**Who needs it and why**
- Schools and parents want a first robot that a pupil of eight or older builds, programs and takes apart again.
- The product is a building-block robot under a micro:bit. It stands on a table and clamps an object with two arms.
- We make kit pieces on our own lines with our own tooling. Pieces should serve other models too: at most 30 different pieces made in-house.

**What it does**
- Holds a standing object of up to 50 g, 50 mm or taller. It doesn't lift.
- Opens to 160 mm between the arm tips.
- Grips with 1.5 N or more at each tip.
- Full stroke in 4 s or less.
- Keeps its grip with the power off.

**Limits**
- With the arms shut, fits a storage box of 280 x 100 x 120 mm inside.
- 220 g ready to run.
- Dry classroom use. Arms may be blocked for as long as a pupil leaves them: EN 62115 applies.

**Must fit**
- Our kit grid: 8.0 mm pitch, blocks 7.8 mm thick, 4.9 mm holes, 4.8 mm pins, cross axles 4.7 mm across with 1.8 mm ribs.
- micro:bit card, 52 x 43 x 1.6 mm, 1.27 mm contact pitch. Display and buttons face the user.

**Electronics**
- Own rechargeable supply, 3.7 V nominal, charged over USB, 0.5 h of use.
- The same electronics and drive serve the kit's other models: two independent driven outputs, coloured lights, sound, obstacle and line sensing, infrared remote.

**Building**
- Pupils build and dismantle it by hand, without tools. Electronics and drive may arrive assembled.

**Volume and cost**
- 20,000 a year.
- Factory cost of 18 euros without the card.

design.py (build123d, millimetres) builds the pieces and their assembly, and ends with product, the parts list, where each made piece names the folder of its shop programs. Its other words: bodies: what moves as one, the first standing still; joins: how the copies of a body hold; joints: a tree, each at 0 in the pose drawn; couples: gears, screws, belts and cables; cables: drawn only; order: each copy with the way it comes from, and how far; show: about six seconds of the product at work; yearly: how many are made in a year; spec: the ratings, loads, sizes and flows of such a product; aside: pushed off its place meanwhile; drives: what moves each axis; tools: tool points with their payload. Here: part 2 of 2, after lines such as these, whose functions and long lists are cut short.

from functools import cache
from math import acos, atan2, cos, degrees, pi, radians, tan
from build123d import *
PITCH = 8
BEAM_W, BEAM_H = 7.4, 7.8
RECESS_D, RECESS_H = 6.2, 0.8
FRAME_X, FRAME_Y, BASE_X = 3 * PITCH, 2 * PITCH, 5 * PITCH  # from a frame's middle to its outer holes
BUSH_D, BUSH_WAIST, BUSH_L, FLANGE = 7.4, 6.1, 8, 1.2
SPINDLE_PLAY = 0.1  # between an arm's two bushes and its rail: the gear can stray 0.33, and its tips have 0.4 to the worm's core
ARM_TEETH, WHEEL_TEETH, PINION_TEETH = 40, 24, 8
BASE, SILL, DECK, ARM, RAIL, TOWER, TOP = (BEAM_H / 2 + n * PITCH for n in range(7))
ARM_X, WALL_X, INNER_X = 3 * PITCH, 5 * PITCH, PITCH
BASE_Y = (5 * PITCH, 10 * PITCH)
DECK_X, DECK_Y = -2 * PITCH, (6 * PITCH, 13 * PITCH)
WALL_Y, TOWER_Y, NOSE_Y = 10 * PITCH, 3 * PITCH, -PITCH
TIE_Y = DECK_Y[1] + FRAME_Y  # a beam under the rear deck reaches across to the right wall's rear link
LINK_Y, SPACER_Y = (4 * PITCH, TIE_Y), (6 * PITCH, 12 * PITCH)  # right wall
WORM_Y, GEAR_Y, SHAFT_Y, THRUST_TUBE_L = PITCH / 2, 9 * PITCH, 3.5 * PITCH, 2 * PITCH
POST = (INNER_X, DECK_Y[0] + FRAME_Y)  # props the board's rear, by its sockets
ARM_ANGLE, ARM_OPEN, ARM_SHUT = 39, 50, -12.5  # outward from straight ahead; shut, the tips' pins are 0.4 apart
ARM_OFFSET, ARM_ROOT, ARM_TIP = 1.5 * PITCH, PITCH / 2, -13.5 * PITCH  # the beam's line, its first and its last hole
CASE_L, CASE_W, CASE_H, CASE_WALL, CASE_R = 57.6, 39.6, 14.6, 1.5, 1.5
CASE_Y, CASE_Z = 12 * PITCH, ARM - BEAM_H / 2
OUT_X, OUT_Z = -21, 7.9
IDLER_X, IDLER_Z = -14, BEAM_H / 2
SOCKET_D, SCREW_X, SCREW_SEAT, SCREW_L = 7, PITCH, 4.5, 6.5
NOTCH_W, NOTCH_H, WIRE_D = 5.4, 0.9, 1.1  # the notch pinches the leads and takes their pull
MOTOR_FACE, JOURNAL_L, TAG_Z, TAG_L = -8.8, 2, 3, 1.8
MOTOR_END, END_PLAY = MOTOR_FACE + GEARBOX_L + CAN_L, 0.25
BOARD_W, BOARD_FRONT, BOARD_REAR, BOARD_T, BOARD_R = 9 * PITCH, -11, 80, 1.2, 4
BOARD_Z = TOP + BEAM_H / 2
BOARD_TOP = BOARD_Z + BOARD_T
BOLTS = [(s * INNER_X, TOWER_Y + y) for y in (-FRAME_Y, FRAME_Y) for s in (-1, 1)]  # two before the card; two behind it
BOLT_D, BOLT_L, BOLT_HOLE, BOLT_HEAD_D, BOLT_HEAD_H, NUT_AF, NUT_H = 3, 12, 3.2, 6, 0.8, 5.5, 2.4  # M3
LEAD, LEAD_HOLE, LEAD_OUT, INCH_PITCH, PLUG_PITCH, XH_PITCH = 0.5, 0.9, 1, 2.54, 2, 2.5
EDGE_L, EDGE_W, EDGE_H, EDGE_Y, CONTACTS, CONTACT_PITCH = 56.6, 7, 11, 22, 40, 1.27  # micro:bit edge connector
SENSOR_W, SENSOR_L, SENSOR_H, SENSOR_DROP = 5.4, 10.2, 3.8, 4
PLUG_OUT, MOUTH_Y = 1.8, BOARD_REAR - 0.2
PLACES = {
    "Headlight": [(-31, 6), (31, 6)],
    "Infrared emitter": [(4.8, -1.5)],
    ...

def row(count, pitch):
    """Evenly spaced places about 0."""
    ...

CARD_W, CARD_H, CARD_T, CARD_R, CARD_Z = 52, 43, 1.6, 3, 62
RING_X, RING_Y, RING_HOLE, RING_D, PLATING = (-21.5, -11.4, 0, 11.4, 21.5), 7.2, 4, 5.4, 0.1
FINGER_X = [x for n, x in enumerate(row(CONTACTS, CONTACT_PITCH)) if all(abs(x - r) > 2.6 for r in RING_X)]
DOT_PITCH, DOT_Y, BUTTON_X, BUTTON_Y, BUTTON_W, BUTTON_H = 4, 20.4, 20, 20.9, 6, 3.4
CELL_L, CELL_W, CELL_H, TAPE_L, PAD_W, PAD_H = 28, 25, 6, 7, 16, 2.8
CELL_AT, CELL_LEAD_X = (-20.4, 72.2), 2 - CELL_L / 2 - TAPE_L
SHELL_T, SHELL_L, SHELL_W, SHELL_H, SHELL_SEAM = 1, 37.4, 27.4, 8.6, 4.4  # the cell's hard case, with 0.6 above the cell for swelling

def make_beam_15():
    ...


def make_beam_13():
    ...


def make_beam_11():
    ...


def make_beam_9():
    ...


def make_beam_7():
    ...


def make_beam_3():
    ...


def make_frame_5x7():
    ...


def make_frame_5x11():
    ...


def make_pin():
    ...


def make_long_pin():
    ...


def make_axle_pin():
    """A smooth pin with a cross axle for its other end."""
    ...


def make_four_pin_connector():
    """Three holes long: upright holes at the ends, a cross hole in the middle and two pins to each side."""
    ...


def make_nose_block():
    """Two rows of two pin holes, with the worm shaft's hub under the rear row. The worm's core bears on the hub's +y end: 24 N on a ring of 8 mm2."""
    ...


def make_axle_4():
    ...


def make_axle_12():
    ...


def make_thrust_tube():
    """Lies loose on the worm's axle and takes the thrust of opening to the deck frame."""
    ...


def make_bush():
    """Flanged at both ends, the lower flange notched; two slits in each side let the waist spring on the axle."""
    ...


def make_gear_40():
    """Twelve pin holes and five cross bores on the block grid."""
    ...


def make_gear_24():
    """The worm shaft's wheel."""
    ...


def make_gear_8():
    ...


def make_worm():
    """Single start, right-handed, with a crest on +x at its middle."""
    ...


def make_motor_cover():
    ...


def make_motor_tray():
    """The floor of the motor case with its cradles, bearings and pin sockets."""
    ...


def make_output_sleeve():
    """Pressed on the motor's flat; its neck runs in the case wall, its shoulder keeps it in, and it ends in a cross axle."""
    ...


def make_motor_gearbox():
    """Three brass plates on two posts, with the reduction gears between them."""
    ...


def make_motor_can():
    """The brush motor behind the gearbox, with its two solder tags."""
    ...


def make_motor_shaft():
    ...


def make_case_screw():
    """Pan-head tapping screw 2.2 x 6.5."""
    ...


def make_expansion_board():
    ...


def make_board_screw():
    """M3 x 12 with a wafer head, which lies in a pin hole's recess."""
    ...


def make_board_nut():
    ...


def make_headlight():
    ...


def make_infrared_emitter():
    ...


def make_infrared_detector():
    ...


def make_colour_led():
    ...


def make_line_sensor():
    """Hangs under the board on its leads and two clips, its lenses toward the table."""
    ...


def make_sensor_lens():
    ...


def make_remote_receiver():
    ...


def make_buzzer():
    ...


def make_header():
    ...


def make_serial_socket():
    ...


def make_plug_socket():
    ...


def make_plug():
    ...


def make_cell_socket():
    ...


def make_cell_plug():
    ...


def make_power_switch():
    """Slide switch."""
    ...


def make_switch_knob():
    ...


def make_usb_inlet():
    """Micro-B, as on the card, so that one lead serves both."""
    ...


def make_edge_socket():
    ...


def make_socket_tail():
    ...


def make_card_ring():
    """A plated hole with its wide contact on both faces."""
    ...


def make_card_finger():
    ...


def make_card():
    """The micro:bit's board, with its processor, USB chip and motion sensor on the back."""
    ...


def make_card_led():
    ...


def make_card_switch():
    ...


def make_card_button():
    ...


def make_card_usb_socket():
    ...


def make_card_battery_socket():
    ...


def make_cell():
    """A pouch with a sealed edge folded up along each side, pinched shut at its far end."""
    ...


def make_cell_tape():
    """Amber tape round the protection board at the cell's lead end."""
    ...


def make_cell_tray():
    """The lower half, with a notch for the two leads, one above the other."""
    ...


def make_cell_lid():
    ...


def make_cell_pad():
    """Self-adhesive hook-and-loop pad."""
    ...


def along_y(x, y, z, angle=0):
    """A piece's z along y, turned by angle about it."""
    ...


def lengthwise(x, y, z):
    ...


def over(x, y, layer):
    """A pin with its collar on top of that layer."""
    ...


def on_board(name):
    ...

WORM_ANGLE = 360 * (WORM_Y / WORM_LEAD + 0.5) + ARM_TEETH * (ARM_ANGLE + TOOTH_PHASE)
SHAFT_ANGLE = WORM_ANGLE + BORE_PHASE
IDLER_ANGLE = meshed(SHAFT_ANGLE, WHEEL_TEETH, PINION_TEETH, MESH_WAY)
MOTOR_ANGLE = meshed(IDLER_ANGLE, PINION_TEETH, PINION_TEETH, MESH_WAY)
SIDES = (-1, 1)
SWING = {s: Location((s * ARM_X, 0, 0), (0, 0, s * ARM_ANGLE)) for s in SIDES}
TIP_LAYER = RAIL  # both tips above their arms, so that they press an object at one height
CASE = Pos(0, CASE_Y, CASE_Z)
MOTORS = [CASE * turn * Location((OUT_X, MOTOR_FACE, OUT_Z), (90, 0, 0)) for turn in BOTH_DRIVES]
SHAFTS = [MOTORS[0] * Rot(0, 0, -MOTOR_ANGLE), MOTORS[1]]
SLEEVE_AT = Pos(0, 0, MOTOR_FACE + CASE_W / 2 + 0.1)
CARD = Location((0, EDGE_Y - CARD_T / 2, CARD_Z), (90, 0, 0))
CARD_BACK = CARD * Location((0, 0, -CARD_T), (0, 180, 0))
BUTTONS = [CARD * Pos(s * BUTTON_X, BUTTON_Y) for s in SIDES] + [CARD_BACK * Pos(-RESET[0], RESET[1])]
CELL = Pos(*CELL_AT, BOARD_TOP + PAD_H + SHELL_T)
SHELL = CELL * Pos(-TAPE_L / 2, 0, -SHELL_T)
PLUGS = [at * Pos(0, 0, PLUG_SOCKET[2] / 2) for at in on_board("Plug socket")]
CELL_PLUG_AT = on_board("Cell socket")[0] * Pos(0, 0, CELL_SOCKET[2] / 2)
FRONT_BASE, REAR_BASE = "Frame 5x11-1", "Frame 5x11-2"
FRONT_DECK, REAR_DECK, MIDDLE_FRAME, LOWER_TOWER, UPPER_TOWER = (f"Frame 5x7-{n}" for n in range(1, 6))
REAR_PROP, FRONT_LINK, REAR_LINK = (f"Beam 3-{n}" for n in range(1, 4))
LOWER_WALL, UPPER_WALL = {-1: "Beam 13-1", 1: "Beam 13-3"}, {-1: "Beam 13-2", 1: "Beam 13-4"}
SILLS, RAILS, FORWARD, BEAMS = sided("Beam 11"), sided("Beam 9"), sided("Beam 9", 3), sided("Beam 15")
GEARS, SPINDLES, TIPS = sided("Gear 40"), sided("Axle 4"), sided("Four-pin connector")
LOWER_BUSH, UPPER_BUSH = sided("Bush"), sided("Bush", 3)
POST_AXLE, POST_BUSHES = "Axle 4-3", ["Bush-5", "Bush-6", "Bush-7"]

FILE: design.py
FRONT_PROP, TIE, NOSE, TRAY, BOARD = "Beam 7-1", "Beam 9-5", "Nose block-1", "Motor tray-1", "Expansion board-1"

# Each pin: the step that puts it in, its place, and the pieces that it holds.
PINS = [
    *[("base", along_y(x, sum(BASE_Y) / 2, BASE), FRONT_BASE, REAR_BASE) for x in (-BASE_X, 0, BASE_X)],
    *[("sills", over(s * ARM_X, n * PITCH, BASE), base, SILLS[s]) for s in SIDES for n, base in ((3, FRONT_BASE), (7, FRONT_BASE), (12, REAR_BASE))],
    *[("sills", over(INNER_X, n * PITCH, BASE), base, prop) for n, base, prop in ((3, FRONT_BASE, FRONT_PROP), (7, FRONT_BASE, FRONT_PROP), (12, REAR_BASE, REAR_PROP))],
    *[("decks", over(-ARM_X, n * PITCH, SILL), SILLS[-1], deck) for n, deck in ((4, FRONT_DECK), (8, FRONT_DECK), (11, REAR_DECK))],
    ("decks", over(INNER_X, 8 * PITCH, SILL), FRONT_PROP, FRONT_DECK),
    ("decks", over(ARM_X, LINK_Y[0], SILL), SILLS[1], FRONT_LINK),
    *[("tie", over(x, TIE_Y, SILL), TIE, REAR_DECK) for x in (-ARM_X, INNER_X)],
    *[("rear link", over(x, TIE_Y, SILL), TIE, REAR_LINK) for x in (ARM_X, ARM_X + PITCH)],  # two, so that the right wall can't swing
    ("motor", over(-INNER_X, CASE_Y - PITCH, DECK), REAR_DECK, TRAY),
    *[("middle", over(-INNER_X, DECK_Y[0] + y, DECK), FRONT_DECK, MIDDLE_FRAME) for y in (-FRAME_Y, FRAME_Y)],
    *[("rails", over(s * ARM_X, DECK_Y[0] + y, ARM), MIDDLE_FRAME, RAILS[s]) for s in SIDES for y in (-FRAME_Y, FRAME_Y)],
    *[("nose", over(s * INNER_X, NOSE_Y - y, ARM), NOSE, FORWARD[s]) for s in SIDES for y in (0, PITCH)],
    *[("forward beams", over(s * INNER_X, TOWER_Y + y, RAIL), FORWARD[s], LOWER_TOWER) for s in SIDES for y in (-FRAME_Y, FRAME_Y)],
    *[(("root", s), SWING[s] * over(s * ARM_OFFSET, y, DECK), GEARS[s], BEAMS[s]) for s in SIDES for y in (-ARM_ROOT, ARM_ROOT)],
    *[(("tip", s), SWING[s] * over(s * ARM_OFFSET, ARM_TIP + y, ARM), BEAMS[s], TIPS[s]) for s in SIDES for y in (0, 2 * PITCH)],
]
LONG_PINS = [
    *[("left wall", over(-WALL_X, middle + y, SILL), LOWER_WALL[-1], deck, UPPER_WALL[-1]) for middle, deck in zip(DECK_Y, (FRONT_DECK, REAR_DECK)) for y in (-FRAME_Y, FRAME_Y)],
    *[("right wall", over(WALL_X, y, SILL), LOWER_WALL[1], link, UPPER_WALL[1]) for y, link in zip(LINK_Y, (FRONT_LINK, REAR_LINK))],
    ("decks", over(INNER_X, DECK_Y[0] - FRAME_Y, SILL), FRONT_PROP, FRONT_DECK, MIDDLE_FRAME),
    ("decks", over(INNER_X, CASE_Y - PITCH, SILL), REAR_PROP, REAR_DECK, TRAY),
    *[("tower", over(s * ARM_X, TOWER_Y + y, RAIL), RAILS[s], LOWER_TOWER, UPPER_TOWER) for s in SIDES for y in (-FRAME_Y, FRAME_Y)],
]

if __name__ == "__main__":
    beam_15, beam_13, beam_11, beam_9, beam_3 = make_beam_15(), make_beam_13(), make_beam_11(), make_beam_9(), make_beam_3()
    frame_5x7, frame_5x11, connector, bush = make_frame_5x7(), make_frame_5x11(), make_four_pin_connector(), make_bush()
    pin, long_pin, axle_4, board_screw, board_nut = make_pin(), make_long_pin(), make_axle_4(), make_board_screw(), make_board_nut()
    gear_40, gear_8, sleeve, screw = make_gear_40(), make_gear_8(), make_output_sleeve(), make_case_screw()
    gearbox, can, shaft = make_motor_gearbox(), make_motor_can(), make_motor_shaft()
    headlight, colour_led, line_sensor, lens = make_headlight(), make_colour_led(), make_line_sensor(), make_sensor_lens()
    plug_socket, plug, tail = make_plug_socket(), make_plug(), make_socket_tail()
    ring, finger, dot, switch, button = make_card_ring(), make_card_finger(), make_card_led(), make_card_switch(), make_card_button()
    assembly = Compound(children=[
        *[Pos(0, y, BASE) * frame_5x11 for y in BASE_Y],  # Frame 5x11
        *[lengthwise(s * ARM_X, 8 * PITCH, SILL) * beam_11 for s in SIDES],  # Beam 11
        lengthwise(INNER_X, 5 * PITCH, SILL) * make_beam_7(),  # Beam 7-1
        *[lengthwise(s * WALL_X, WALL_Y, z) * beam_13 for s in SIDES for z in (SILL, ARM)],  # Beam 13
        *[Pos(DECK_X, y, DECK) * frame_5x7 for y in DECK_Y],  # Frame 5x7
        Pos(0, DECK_Y[0], ARM) * frame_5x7,  # Frame 5x7
        *[Pos(0, TOWER_Y, z) * frame_5x7 for z in (TOWER, TOP)],  # Frame 5x7
        Pos(0, NOSE_Y, ARM) * make_nose_block(),  # Nose block-1
        lengthwise(INNER_X, CASE_Y, SILL) * beam_3,  # Beam 3
        *[Pos(WALL_X - PITCH, y, DECK) * beam_3 for y in LINK_Y],  # Beam 3
        *[lengthwise(s * ARM_X, 4 * PITCH, RAIL) * beam_9 for s in SIDES],  # Beam 9
        *[lengthwise(s * INNER_X, NOSE_Y + 3 * PITCH, RAIL) * beam_9 for s in SIDES],  # Beam 9
        Pos(0, TIE_Y, SILL) * beam_9,  # Beam 9
        *[SWING[s] * Pos(0, 0, DECK) * gear_40 for s in SIDES],  # Gear 40
        *[SWING[s] * Pos(0, 0, (ARM + RAIL) / 2) * axle_4 for s in SIDES],  # Axle 4
        *[SWING[s] * lengthwise(0, 0, RAIL + z) * bush for z in row(2, BEAM_H + SPINDLE_PLAY + BUSH_L) for s in SIDES],  # Bush
        *[SWING[s] * lengthwise(s * ARM_OFFSET, (ARM_ROOT + ARM_TIP) / 2, ARM) * beam_15 for s in SIDES],  # Beam 15
        *[SWING[s] * lengthwise(s * ARM_OFFSET, ARM_TIP + PITCH, TIP_LAYER) * connector for s in SIDES],  # Four-pin connector
        *[lengthwise(WALL_X, y, DECK) * Rot(90, 0, 0) * connector for y in SPACER_Y],  # Four-pin connector
        along_y(0, SHAFT_Y, DECK, SHAFT_ANGLE) * make_axle_12(),  # Axle 12-1
        along_y(0, WORM_Y, DECK, WORM_ANGLE) * make_worm(),  # Worm-1
        along_y(0, WORM_Y + PITCH + THRUST_TUBE_L / 2, DECK) * make_thrust_tube(),  # Thrust tube-1
        along_y(0, GEAR_Y, DECK, SHAFT_ANGLE) * make_gear_24(),  # Gear 24-1
        along_y(OUT_X, GEAR_Y, CASE_Z + OUT_Z, MOTOR_ANGLE) * gear_8,  # Gear 8-1
        along_y(IDLER_X, GEAR_Y, CASE_Z + IDLER_Z, IDLER_ANGLE) * gear_8,  # Gear 8-2
        along_y(IDLER_X, GEAR_Y + PITCH / 2, CASE_Z + IDLER_Z, IDLER_ANGLE) * make_axle_pin(),  # Axle pin-1
        *[at * pin for _, at, *_ in PINS],  # Pin
        *[at * long_pin for _, at, *_ in LONG_PINS],  # Long pin
        CASE * make_motor_tray(),  # Motor tray-1
        CASE * make_motor_cover(),  # Motor cover-1
        *[CASE * Location((s * SCREW_X, 0, SCREW_SEAT), (180, 0, 0)) * screw for s in SIDES],  # Case screw
        *[at * gearbox for at in MOTORS],  # Motor gearbox
        *[at * can for at in MOTORS],  # Motor can
        *[at * shaft for at in SHAFTS],  # Motor shaft
        *[at * SLEEVE_AT * sleeve for at in SHAFTS],  # Output sleeve
        Pos(0, 0, BOARD_Z) * make_expansion_board(),  # Expansion board-1
        *[Location((*at, BOARD_Z - BEAM_H + RECESS_H), (180, 0, 0)) * board_screw for at in BOLTS],  # Board screw
        *[Pos(*at, BOARD_TOP) * board_nut for at in BOLTS],  # Board nut
        Pos(*POST, BOARD_Z - 2 * PITCH) * axle_4,  # Axle 4-3
        *[Pos(*POST, BOARD_Z - (n + 0.5) * BUSH_L) * bush for n in range(3)],  # Bush
        *[at * headlight for at in on_board("Headlight")],  # Headlight
        *[at * make_infrared_emitter() for at in on_board("Infrared emitter")],  # Infrared emitter
        *[at * make_infrared_detector() for at in on_board("Infrared detector")],  # Infrared detector
        *[at * colour_led for at in on_board("Colour LED")],  # Colour LED
        *[at * line_sensor for at in on_board("Line sensor")],  # Line sensor
        *[at * Pos(0, y, -BOARD_T - SENSOR_DROP - SENSOR_H) * lens for at in on_board("Line sensor") for y in row(2, 5.5)],  # Sensor lens
        *[at * make_remote_receiver() for at in on_board("Remote receiver")],  # Remote receiver
        *[at * make_buzzer() for at in on_board("Buzzer")],  # Buzzer
        *[at * make_header() for at in on_board("Header")],  # Header
        *[at * make_serial_socket() for at in on_board("Serial socket")],  # Serial socket
        *[at * plug_socket for at in on_board("Plug socket")],  # Plug socket
        *[at * plug for at in PLUGS],  # Plug
        *[at * make_cell_socket() for at in on_board("Cell socket")],  # Cell socket
        CELL_PLUG_AT * make_cell_plug(),  # Cell plug-1
        *[at * make_power_switch() for at in on_board("Power switch")],  # Power switch
        *[at * make_switch_knob() for at in on_board("Power switch")],  # Switch knob
        *[at * Rot(0, 0, -90) * make_usb_inlet() for at in on_board("USB inlet")],  # USB inlet
        Pos(0, EDGE_Y, BOARD_TOP) * make_edge_socket(),  # Edge socket-1
        *[Location((x, EDGE_Y + s * EDGE_W / 2, BOARD_TOP), (0, 0, 90 + s * 90)) * tail for s in SIDES for x in row(CONTACTS, CONTACT_PITCH)],  # Socket tail
        CARD * make_card(),  # Card-1
        *[CARD * Pos(x, RING_Y) * ring for x in RING_X],  # Card ring
        *[CARD * Pos(x, 0) * finger for x in FINGER_X],  # Card finger
        *[CARD * Pos(x, DOT_Y + y) * dot for y in row(5, DOT_PITCH) for x in row(5, DOT_PITCH)],  # Card LED
        *[at * switch for at in BUTTONS],  # Card switch
        *[at * button for at in BUTTONS],  # Card button
        CARD_BACK * Pos(0, CARD_H + 1.2) * make_card_usb_socket(),  # Card USB socket-1
        CARD_BACK * Pos(20, CARD_H + 0.3) * make_card_battery_socket(),  # Card battery socket-1
        CELL * Pos(0, -2, -SHELL_T - PAD_H) * make_cell_pad(),  # Cell pad-1
        SHELL * make_cell_tray(),  # Cell tray-1
        SHELL * Location((0, 0, SHELL_H), (180, 0, 0)) * make_cell_lid(),  # Cell lid-1
        CELL * make_cell(),  # Cell-1
        CELL * make_cell_tape(),  # Cell tape-1
    ])


def copies(name, count):
    return [f"{name}-{n + 1}" for n in range(count)]


def pins(step):
    """The pins of both lengths that go in at that step."""
    return [f"{name}-{n + 1}" for name, table in (("Pin", PINS), ("Long pin", LONG_PINS)) for n, entry in enumerate(table) if entry[0] == step]


def put(names, way, travel):
    return {"put": [names] if isinstance(names, str) else list(names), "from": list(way), "travel": travel}


def first(*names):
    return {"put": list(names)}


def made(name, material, finish):
    return {name: {"folder": name.lower().replace(" ", "_").replace("-", "_"), "material": material, "finish": finish}}


def unit(bought, parts):
    """The pieces of one bought unit: material, finish and grams of each."""
    return {name: {"bought": bought, "material": material, "finish": finish, "grams": grams} for name, (material, finish, grams) in parts.items()}


def spot(place, x, y, z):
    return [round(v, 2) for v in (place * Pos(x, y, z)).position]


def wire(finish, *stations):
    """A lead through (point, direction) stations."""
    return {"d": WIRE_D, "finish": finish, "through": [["frame", list(at), list(way)] for at, way in stations]}


def motor_lead(drive, pole):
    """From a solder tag along the tray's floor, out through the cover's notch and up to its plug."""
    s, tag_y, tag_z = SIDES[drive], MOTOR_END + TAG_L - 0.6, OUT_Z + pole * TAG_Z
    lane, floor = s * 1.25 + pole * 0.62, CASE_WALL + NOTCH_H / 2
    inside = [(spot(CASE, -s * (OUT_X + 0.2), -s * tag_y, tag_z), (-s, 0, 0))]
    if drive == 0:
        inside += [(spot(CASE, -15, tag_y - 0.3, tag_z - 0.5), (1, -0.25, -0.2)), (spot(CASE, -6.8, 13.2 - pole * 0.6, 4 + pole), (1, 0, -0.4))]
    else:
        inside += [(spot(CASE, 9, -15.4 - pole * 0.6, 5 + pole * 1.4), (-1, 0.2, -0.3)), (spot(CASE, lane, -6, floor + 0.5), (0, 1, 0))]
    plug = PLUGS[drive]
    return wire(
        RED if pole > 0 else BLACK_RUBBER,
        *inside,
        (spot(CASE, lane, CASE_W / 2 - CASE_WALL, floor), (0, 1, 0)),
        (spot(CASE, lane, CASE_W / 2 + 1, floor), (0, 1, 0)),
        (spot(CASE, lane + 4, CASE_W / 2 + 8, 11), (0.4, 0, 1)),
        (spot(plug, pole * PLUG_PITCH / 2 - 2, PLUG_OUT + 16, -4), (0.25, -1, 0.5)),
        (spot(plug, pole * PLUG_PITCH / 2, PLUG_OUT, 0), (0, -1, 0)),
    )


def cell_lead(pole):
    """From under the tape, out through the tray's notch, round the case's rear and into its plug."""
    z, out = CELL_H / 2 + pole * 0.7, 0.6 * pole
    return wire(
        RED if pole > 0 else BLACK_RUBBER,
        (spot(CELL, CELL_LEAD_X, CELL_W / 2 - 1.3, z - 1), (0, 1, 0)),
        (spot(CELL, CELL_LEAD_X, CELL_W / 2 + 2, z - 1), (0, 1, 0)),
        (spot(CELL, -13, CELL_W / 2 + 8 + out, z + 0.3), (1, 0.5, 0.05)),
        (spot(CELL, -2, CELL_W / 2 + 11 + out, z - 1.2), (1, -0.1, -0.3)),
        (spot(CELL_PLUG_AT, -8, PLUG_OUT + 7 + out, pole * 0.4 - 2), (1, -0.1, 0)),
        (spot(CELL_PLUG_AT, pole * XH_PITCH / 2, PLUG_OUT, 0), (0, -1, 0)),
    )


GREY, PALE, BLUE, BLACK = "#b7b0bf plastic", "#d9d5dc plastic", "#1668dc plastic", "#151318 plastic"
RED, BLACK_RUBBER, WHITE, ACETAL = "#c8202c plastic", "black rubber", "white plastic", "acetal (POM)"
UP, DOWN, FRONT, REAR = (0, 0, 1), (0, 0, -1), (0, -1, 0), (0, 1, 0)
ARM_NAME = {-1: "left arm", 1: "right arm"}
SOLDERED = [copy for name in PLACES for copy in copies(name, len(PLACES[name]))] + ["Edge socket-1"]
CARD_PARTS = [
    "Card-1", "Card USB socket-1", "Card battery socket-1", *copies("Card ring", 5), *copies("Card finger", len(FINGER_X)),
    *copies("Card LED", 25), *copies("Card switch", 3), *copies("Card button", 3),
]
SWING_RANGE = [ARM_SHUT - ARM_ANGLE, ARM_OPEN - ARM_ANGLE]
WORM_RANGE = [ARM_TEETH * angle for angle in SWING_RANGE]

product = {
    "name": "Micro:bit building-block clamp robot",
    "yearly": 20000,
    "pieces": {
        **{name: piece for n in (15, 11, 9, 7, 3) for name, piece in made(f"Beam {n}", "ABS", GREY).items()},
        **made("Beam 13", "ABS", BLUE),
        **made("Frame 5x7", "ABS", GREY),
        **made("Frame 5x11", "ABS", GREY),
        **made("Four-pin connector", "ABS", GREY),
        **made("Nose block", "ABS", GREY),
        **made("Bush", "PA6", GREY),
        **made("Pin", ACETAL, BLACK),
        **made("Long pin", ACETAL, BLUE),
        **made("Axle pin", ACETAL, GREY),
        **made("Axle 4", ACETAL, BLACK),
        **made("Axle 12", ACETAL, BLACK),
        **made("Thrust tube", "PA6", BLACK),
        **made("Gear 40", "ABS", GREY),
        **made("Gear 24", "PA6", GREY),
        **made("Gear 8", ACETAL, GREY),
        **made("Worm", ACETAL, GREY),
        **made("Motor cover", "ABS", PALE),
        **made("Motor tray", "ABS", "#55525a plastic"),
        **made("Cell tray", "ABS", PALE),
        **made("Cell lid", "ABS", PALE),
        **made("Output sleeve", ACETAL, WHITE),
        **made("Expansion board", "FR4", "#1b1a1f plastic"),
        "Case screw": {"bought": "TAPPING 2.2x6.5"},
        "Board screw": {
            "bought": "wafer-head screw M3 x 12, cross recess", "material": "cold-heading steel C10C", "finish": "zinc steel", "grams": 0.7,
            "threads": [{"male": True, "d": BOLT_D, "pitch": 0.5, "from": [0, 0, 0], "to": [0, 0, -BOLT_L]}]},
        "Board nut": {"bought": "ISO4032 M3"},
        **unit("N20 gear motor with 1:30 gearbox, 3.7 V 400 rpm, 0.02 N m and 0.7 A at stall", {
            "Motor can": ("steel DC01", "zinc steel", 5.5), "Motor gearbox": ("brass C260", "brass", 3.5), "Motor shaft": ("steel C45", "steel", 0.6)}),
        **unit("RGB LED 10 mm, common cathode, 20 mA a colour, 0.15 W", {"Headlight": ("acrylic", "clear", 1.1)}),
        **unit("infrared LED 5 mm 940 nm, 20 mA, 0.03 W", {"Infrared emitter": ("acrylic", "clear", 0.3)}),
        **unit("infrared phototransistor 5 mm", {"Infrared detector": ("acrylic", "#10121e plastic", 0.3)}),
        **unit("addressable LED WS2812B 5050", {"Colour LED": ("PA6", WHITE, 0.1)}),
        **unit("reflective sensor TCRT5000", {"Line sensor": ("PC", BLACK, 0.4), "Sensor lens": ("acrylic", "#2c34a8 plastic", 0.05)}),
        **unit("infrared remote receiver 38 kHz 3.3 V", {"Remote receiver": ("PC", BLACK, 0.5)}),
        **unit("magnetic buzzer 12 mm 3 V 42 ohm", {"Buzzer": ("PBT-GF30", "#2b282e plastic", 1.6)}),
        **unit("female header 2 x 4, 2.54 pitch", {"Header": ("PBT-GF30", BLACK, 0.6)}),
        **unit("socket JST XH, 4 poles", {"Serial socket": ("PA6", WHITE, 0.4)}),
        **unit("socket JST PH, 2 poles, side entry, 2 A", {"Plug socket": ("PA6", WHITE, 0.2)}),
        **unit("plug JST PH, 2 poles, 2 A", {"Plug": ("PA6", WHITE, 0.15)}),
        **unit("socket JST XH, 2 poles, side entry, 3 A", {"Cell socket": ("PA6", WHITE, 0.35)}),
        **unit("plug JST XH, 2 poles, 3 A", {"Cell plug": ("PA6", WHITE, 0.2)}),
        **unit("slide switch SPDT 2 A", {"Power switch": ("steel DC01", "zinc steel", 0.9), "Switch knob": ("PA6", BLACK, 0.1)}),
        **unit("socket USB micro-B, side entry", {"USB inlet": ("stainless steel 304", "stainless steel", 0.3)}),
        **unit("micro:bit edge connector, 2 x 40 contacts, upright, with hold-down legs", {"Edge socket": ("PBT-GF30", "#26242c plastic", 6), "Socket tail": ("phosphor bronze", "tin", 0.003)}),
        **unit("BBC micro:bit V1 controller card, 3.3 V", {
            "Card": ("FR4", "#1b1a1f plastic", 6.3), "Card ring": ("copper", "gold", 0.02), "Card finger": ("copper", "gold", 0.003),
            "Card LED": ("acrylic", "#f2e6d4 plastic", 0.005), "Card switch": ("stainless steel 304", "#b39a9c paint", 0.2), "Card button": ("PA6", BLACK, 0.03),
            "Card USB socket": ("stainless steel 304", "stainless steel", 0.3), "Card battery socket": ("PA6", WHITE, 0.3)}),
        **unit("lithium polymer cell 602535, 3.7 V 500 mAh with protection board and thermistor", {
            "Cell": ("aluminium 5052-H32", "#e4e2e8 paint", 9.5), "Cell tape": ("PET", "#e09a1c plastic", 1)}),
        **unit("self-adhesive hook-and-loop pad 16 x 16", {"Cell pad": ("fabric", "black", 0.3)}),
    },
    "bodies": {
        "frame": [FRONT_BASE],
        **{ARM_NAME[s]: [GEARS[s], SPINDLES[s], LOWER_BUSH[s], UPPER_BUSH[s], BEAMS[s], TIPS[s], *pins(("root", s)), *pins(("tip", s))] for s in SIDES},
        "worm shaft": ["Axle 12-1", "Worm-1", "Thrust tube-1", "Gear 24-1"],
        "idler": ["Gear 8-2", "Axle pin-1"],
        "motor output": ["Motor shaft-1", "Output sleeve-1", "Gear 8-1"],
        "spare output": ["Motor shaft-2", "Output sleeve-2"],
    },
    "joins": [
        *[[f"{name}-{n + 1}", held, "snap"] for name, table in (("Pin", PINS), ("Long pin", LONG_PINS)) for n, entry in enumerate(table) for held in entry[2:]],
        *[[f"Four-pin connector-{n}", wall[1], "snap"] for n in (3, 4) for wall in (LOWER_WALL, UPPER_WALL)],
        *[[SPINDLES[s], hub[s], "press"] for s in SIDES for hub in (GEARS, LOWER_BUSH, UPPER_BUSH)],
        ["Axle 12-1", "Gear 24-1", "press"],
        *[[POST_AXLE, hub, "press"] for hub in POST_BUSHES],
        ["Axle pin-1", TRAY, "snap"],
        ["Axle pin-1", "Gear 8-2", "press"],
        ["Output sleeve-1", "Gear 8-1", "press"],
        *[[f"Motor shaft-{n}", f"Output sleeve-{n}", "press"] for n in (1, 2)],
        *[[part, BOARD, "solder"] for part in SOLDERED],
        # The plugs and the card hold by their sockets' spring contacts, and pull out by hand
        *[[f"Plug-{n}", f"Plug socket-{n}", "press"] for n in (1, 2)],
        ["Cell plug-1", "Cell socket-1", "press"],
        ["Card-1", "Edge socket-1", "press"],
        *[[part, "Card-1", "solder"] for part in CARD_PARTS if part.startswith(("Card USB", "Card battery", "Card LED", "Card switch"))],
        ["Cell tape-1", "Cell-1", "glue"],
        ["Cell-1", "Cell tray-1", "glue"],
        ["Cell lid-1", "Cell tray-1", "glue"],
        # The pad is two halves, one stuck to the board and one to the cell's case, that part by hand
        ["Cell pad-1", BOARD, "glue"],
        ["Cell pad-1", "Cell tray-1", "glue"],
    ],
    "joints": [
        *[{"name": ARM_NAME[s], "type": "hinge", "on": "frame", "moves": ARM_NAME[s], "at": [s * ARM_X, 0, RAIL], "axis": [0, 0, s], "range": SWING_RANGE} for s in SIDES],
        {"name": "worm shaft", "type": "hinge", "on": "frame", "moves": "worm shaft", "at": [0, SHAFT_Y, DECK], "axis": list(REAR), "range": WORM_RANGE},
        {"name": "idler", "type": "hinge", "on": "frame", "moves": "idler", "at": spot(CASE, IDLER_X, 4 - CASE_W / 2, IDLER_Z), "axis": list(REAR)},
        # The spare output has its motor and leads, but nothing is built on it and the program doesn't run it.
        *[{"name": name, "type": "hinge", "on": "frame", "moves": name, "at": spot(motor, 0, 0, 0), "axis": list(REAR)} for name, motor in zip(("motor output", "spare output"), MOTORS)],
    ],
    "couples": [
        *[{"follows": ARM_NAME[s], "drive": "worm shaft", "ratio": 1 / ARM_TEETH, "between": [GEARS[s], "Worm-1"]} for s in SIDES],
        {"follows": "idler", "drive": "worm shaft", "ratio": -WHEEL_TEETH / PINION_TEETH, "between": ["Gear 8-2", "Gear 24-1"]},
        {"follows": "motor output", "drive": "idler", "ratio": -1, "between": ["Gear 8-1", "Gear 8-2"]},
    ],
    # On a full cell, 0.02 N m x 3 at 80% is 0.048 N m on the worm at stall; x 40 at 25% gives each arm 0.24 N m, 2.2 N at its tip (1.9 N at 3.7 V). Unloaded they swing 20 degrees a second.
    # The worm's lead angle of 7 degrees is under its dry friction angle of 12, so the grip stays when the motor is off.
    "drives": [{"joint": "worm shaft", "by": ["Motor gearbox-1", "Motor shaft-1"], "rated": 0.012, "peak": 0.048, "speed": 800}],
    # Nothing lifts: the payload is an object that stands on the table while the arms hold it.
    "tools": [{"on": TIPS[s], "at": spot(SWING[s], s * ARM_OFFSET, ARM_TIP + PITCH, TIP_LAYER), "payload_kg": 0.025} for s in SIDES],
    # Cell rail, 3.7 V, 1.6 A at most: cell, its two leads, the XH plug, fuse, power switch; the switch cuts the drives and is the only stop.
    # The switch's other throw puts the cell on the lithium charger, 0.25 A, which the USB inlet feeds with 5 V.
    # Motors, 0.7 A each at stall: two MOSFET bridges and their PCA9685 on the cell rail; plug 1 is the front motor's, plug 2 the rear's, two leads each. Only the front motor works in this model.
    # 3.3 V rail, 0.3 A, from the regulator: buzzer, remote receiver, obstacle and line sensors, all on the board's copper.
    # The card hangs on that rail behind a Schottky diode, so that its own USB lead can't feed the drives.
    # The headlights hang on the PCA9685, the colour LEDs on the cell rail.
    # There are no brakes, encoders or fans.
    "cables": [*[cell_lead(pole) for pole in SIDES], *[motor_lead(drive, pole) for drive in (0, 1) for pole in SIDES]],
    "order": [
        first(FRONT_BASE),
        put(pins("base"), REAR, 12),
        put(REAR_BASE, REAR, 12),
        put(pins("sills"), UP, 12),
        put([*SILLS.values(), FRONT_PROP, REAR_PROP], UP, 12),
        put(pins("decks"), UP, 12),
        {"group": "left wall", "steps": [
            first(LOWER_WALL[-1]), put(pins("left wall"), UP, 12), put([FRONT_DECK, REAR_DECK], UP, 20), put(pins("tie"), DOWN, 12), put(TIE, DOWN, 12)]},
        put("@left wall", UP, 30),
        {"group": "right wall", "steps": [
            first(LOWER_WALL[1]), put([*pins("right wall"), "Four-pin connector-3", "Four-pin connector-4"], UP, 12),
            put([FRONT_LINK, REAR_LINK], UP, 20), put(pins("rear link"), DOWN, 12)]},
        # The rear link and the tie overhang the base, and are pinched together.
        put("@right wall", UP, 30),
        put(UPPER_WALL.values(), UP, 12),
        *[{"group": f"drive {n}", "steps": [first(f"Motor gearbox-{n}", f"Motor can-{n}", f"Motor shaft-{n}"), put(f"Output sleeve-{n}", way, 14)]} for n, way in ((1, FRONT), (2, REAR))],
        {"group": "motor module", "steps": [
            first(TRAY), put("@drive 1", UP, 15), put("@drive 2", UP, 15), put("Motor cover-1", UP, 18), put(copies("Case screw", 2), DOWN, 14),
            put("Axle pin-1", FRONT, 12), put("Gear 8-2", FRONT, 12), put("Gear 8-1", FRONT, 12)]},
        put(pins("motor"), UP, 12),
        put("@motor module", UP, 20),
        {"group": "worm shaft", "steps": [first("Axle 12-1"), put("Thrust tube-1", FRONT, 52), put("Worm-1", FRONT, 36)]},
        put("@worm shaft", FRONT, 70),
        put(pins("middle"), UP, 12),
        put(MIDDLE_FRAME, UP, 14),
        put(pins("rails"), UP, 12),
        # Each arm is rocked a little as its gear goes down into the worm
        *[step for s in SIDES for step in (
            {"group": ARM_NAME[s], "steps": [
                first(GEARS[s]), put([SPINDLES[s], *pins(("root", s))], UP, 12), put(LOWER_BUSH[s], UP, 28), put(BEAMS[s], UP, 28),
                put(pins(("tip", s)), UP, 12), put(TIPS[s], UP, 12), put(RAILS[s], UP, 20), put(UPPER_BUSH[s], UP, 12)]},
            put(f"@{ARM_NAME[s]}", UP, 36))],
        {"group": "nose", "steps": [
            first(LOWER_TOWER), put(pins("forward beams"), DOWN, 12), put(FORWARD.values(), DOWN, 12),
            put(pins("nose"), DOWN, 12), put(NOSE, DOWN, 12)]},
        put(pins("tower"), UP, 12),
        # The worm's axle is still loose. It slides back while the nose goes on, then forward through the hub, and last back into its wheel.
        {**put("@nose", UP, 40), "aside": {"Axle 12-1": [0, 2 * PITCH, 0]}},
        {"put": ["Gear 24-1"], "path": [[5.5, 0, -1], [0, 0, 36]], "aside": {"Axle 12-1": [0, -PITCH, 0]}},
        {"group": "board", "steps": [
            first(BOARD),
            put(["Edge socket-1", *copies("Socket tail", 2 * CONTACTS)], UP, 10),
            put([part for part in SOLDERED if not part.startswith(("Line", "Power", "Edge"))], UP, 10),
            put(["Power switch-1", "Switch knob-1"], UP, 10),
            *[put([f"Line sensor-{n}", f"Sensor lens-{2 * n - 1}", f"Sensor lens-{2 * n}"], DOWN, 10) for n in (1, 2)],
            put(UPPER_TOWER, DOWN, 14), put(copies("Board screw", len(BOLTS)), DOWN, 14), put(copies("Board nut", len(BOLTS)), UP, 6)]},
        {"group": "post", "steps": [first(POST_AXLE), *[put(hub, DOWN, 36) for hub in POST_BUSHES]]},
        put("@post", UP, 12),
        put("@board", UP, 24),
        {"group": "cell pack", "steps": [first("Cell tray-1"), put(["Cell-1", "Cell tape-1"], UP, 12), put("Cell lid-1", UP, 12)]},
        put("Cell pad-1", UP, 10),
        put("@cell pack", UP, 12),
        put([*copies("Plug", 2), "Cell plug-1"], REAR, 10),
        put(CARD_PARTS, UP, 12),
    ],
    "show": [
        {"move": {"worm shaft": WORM_RANGE[1]}, "seconds": 0.8},
        {"move": {"worm shaft": WORM_RANGE[0]}, "seconds": 4},
        {"light": True, "seconds": 0.5},
        {"move": {"worm shaft": 0}, "seconds": 3.4},
    ],
    "spec": {
        "grams": 200, "volts": 3.7, "run_hours": 0.5,
        "loads": [{"joint": "worm shaft", "newton_metres": 0.048}, *[{"joint": ARM_NAME[s], "newton_metres": 0.24} for s in SIDES]],
    },
}
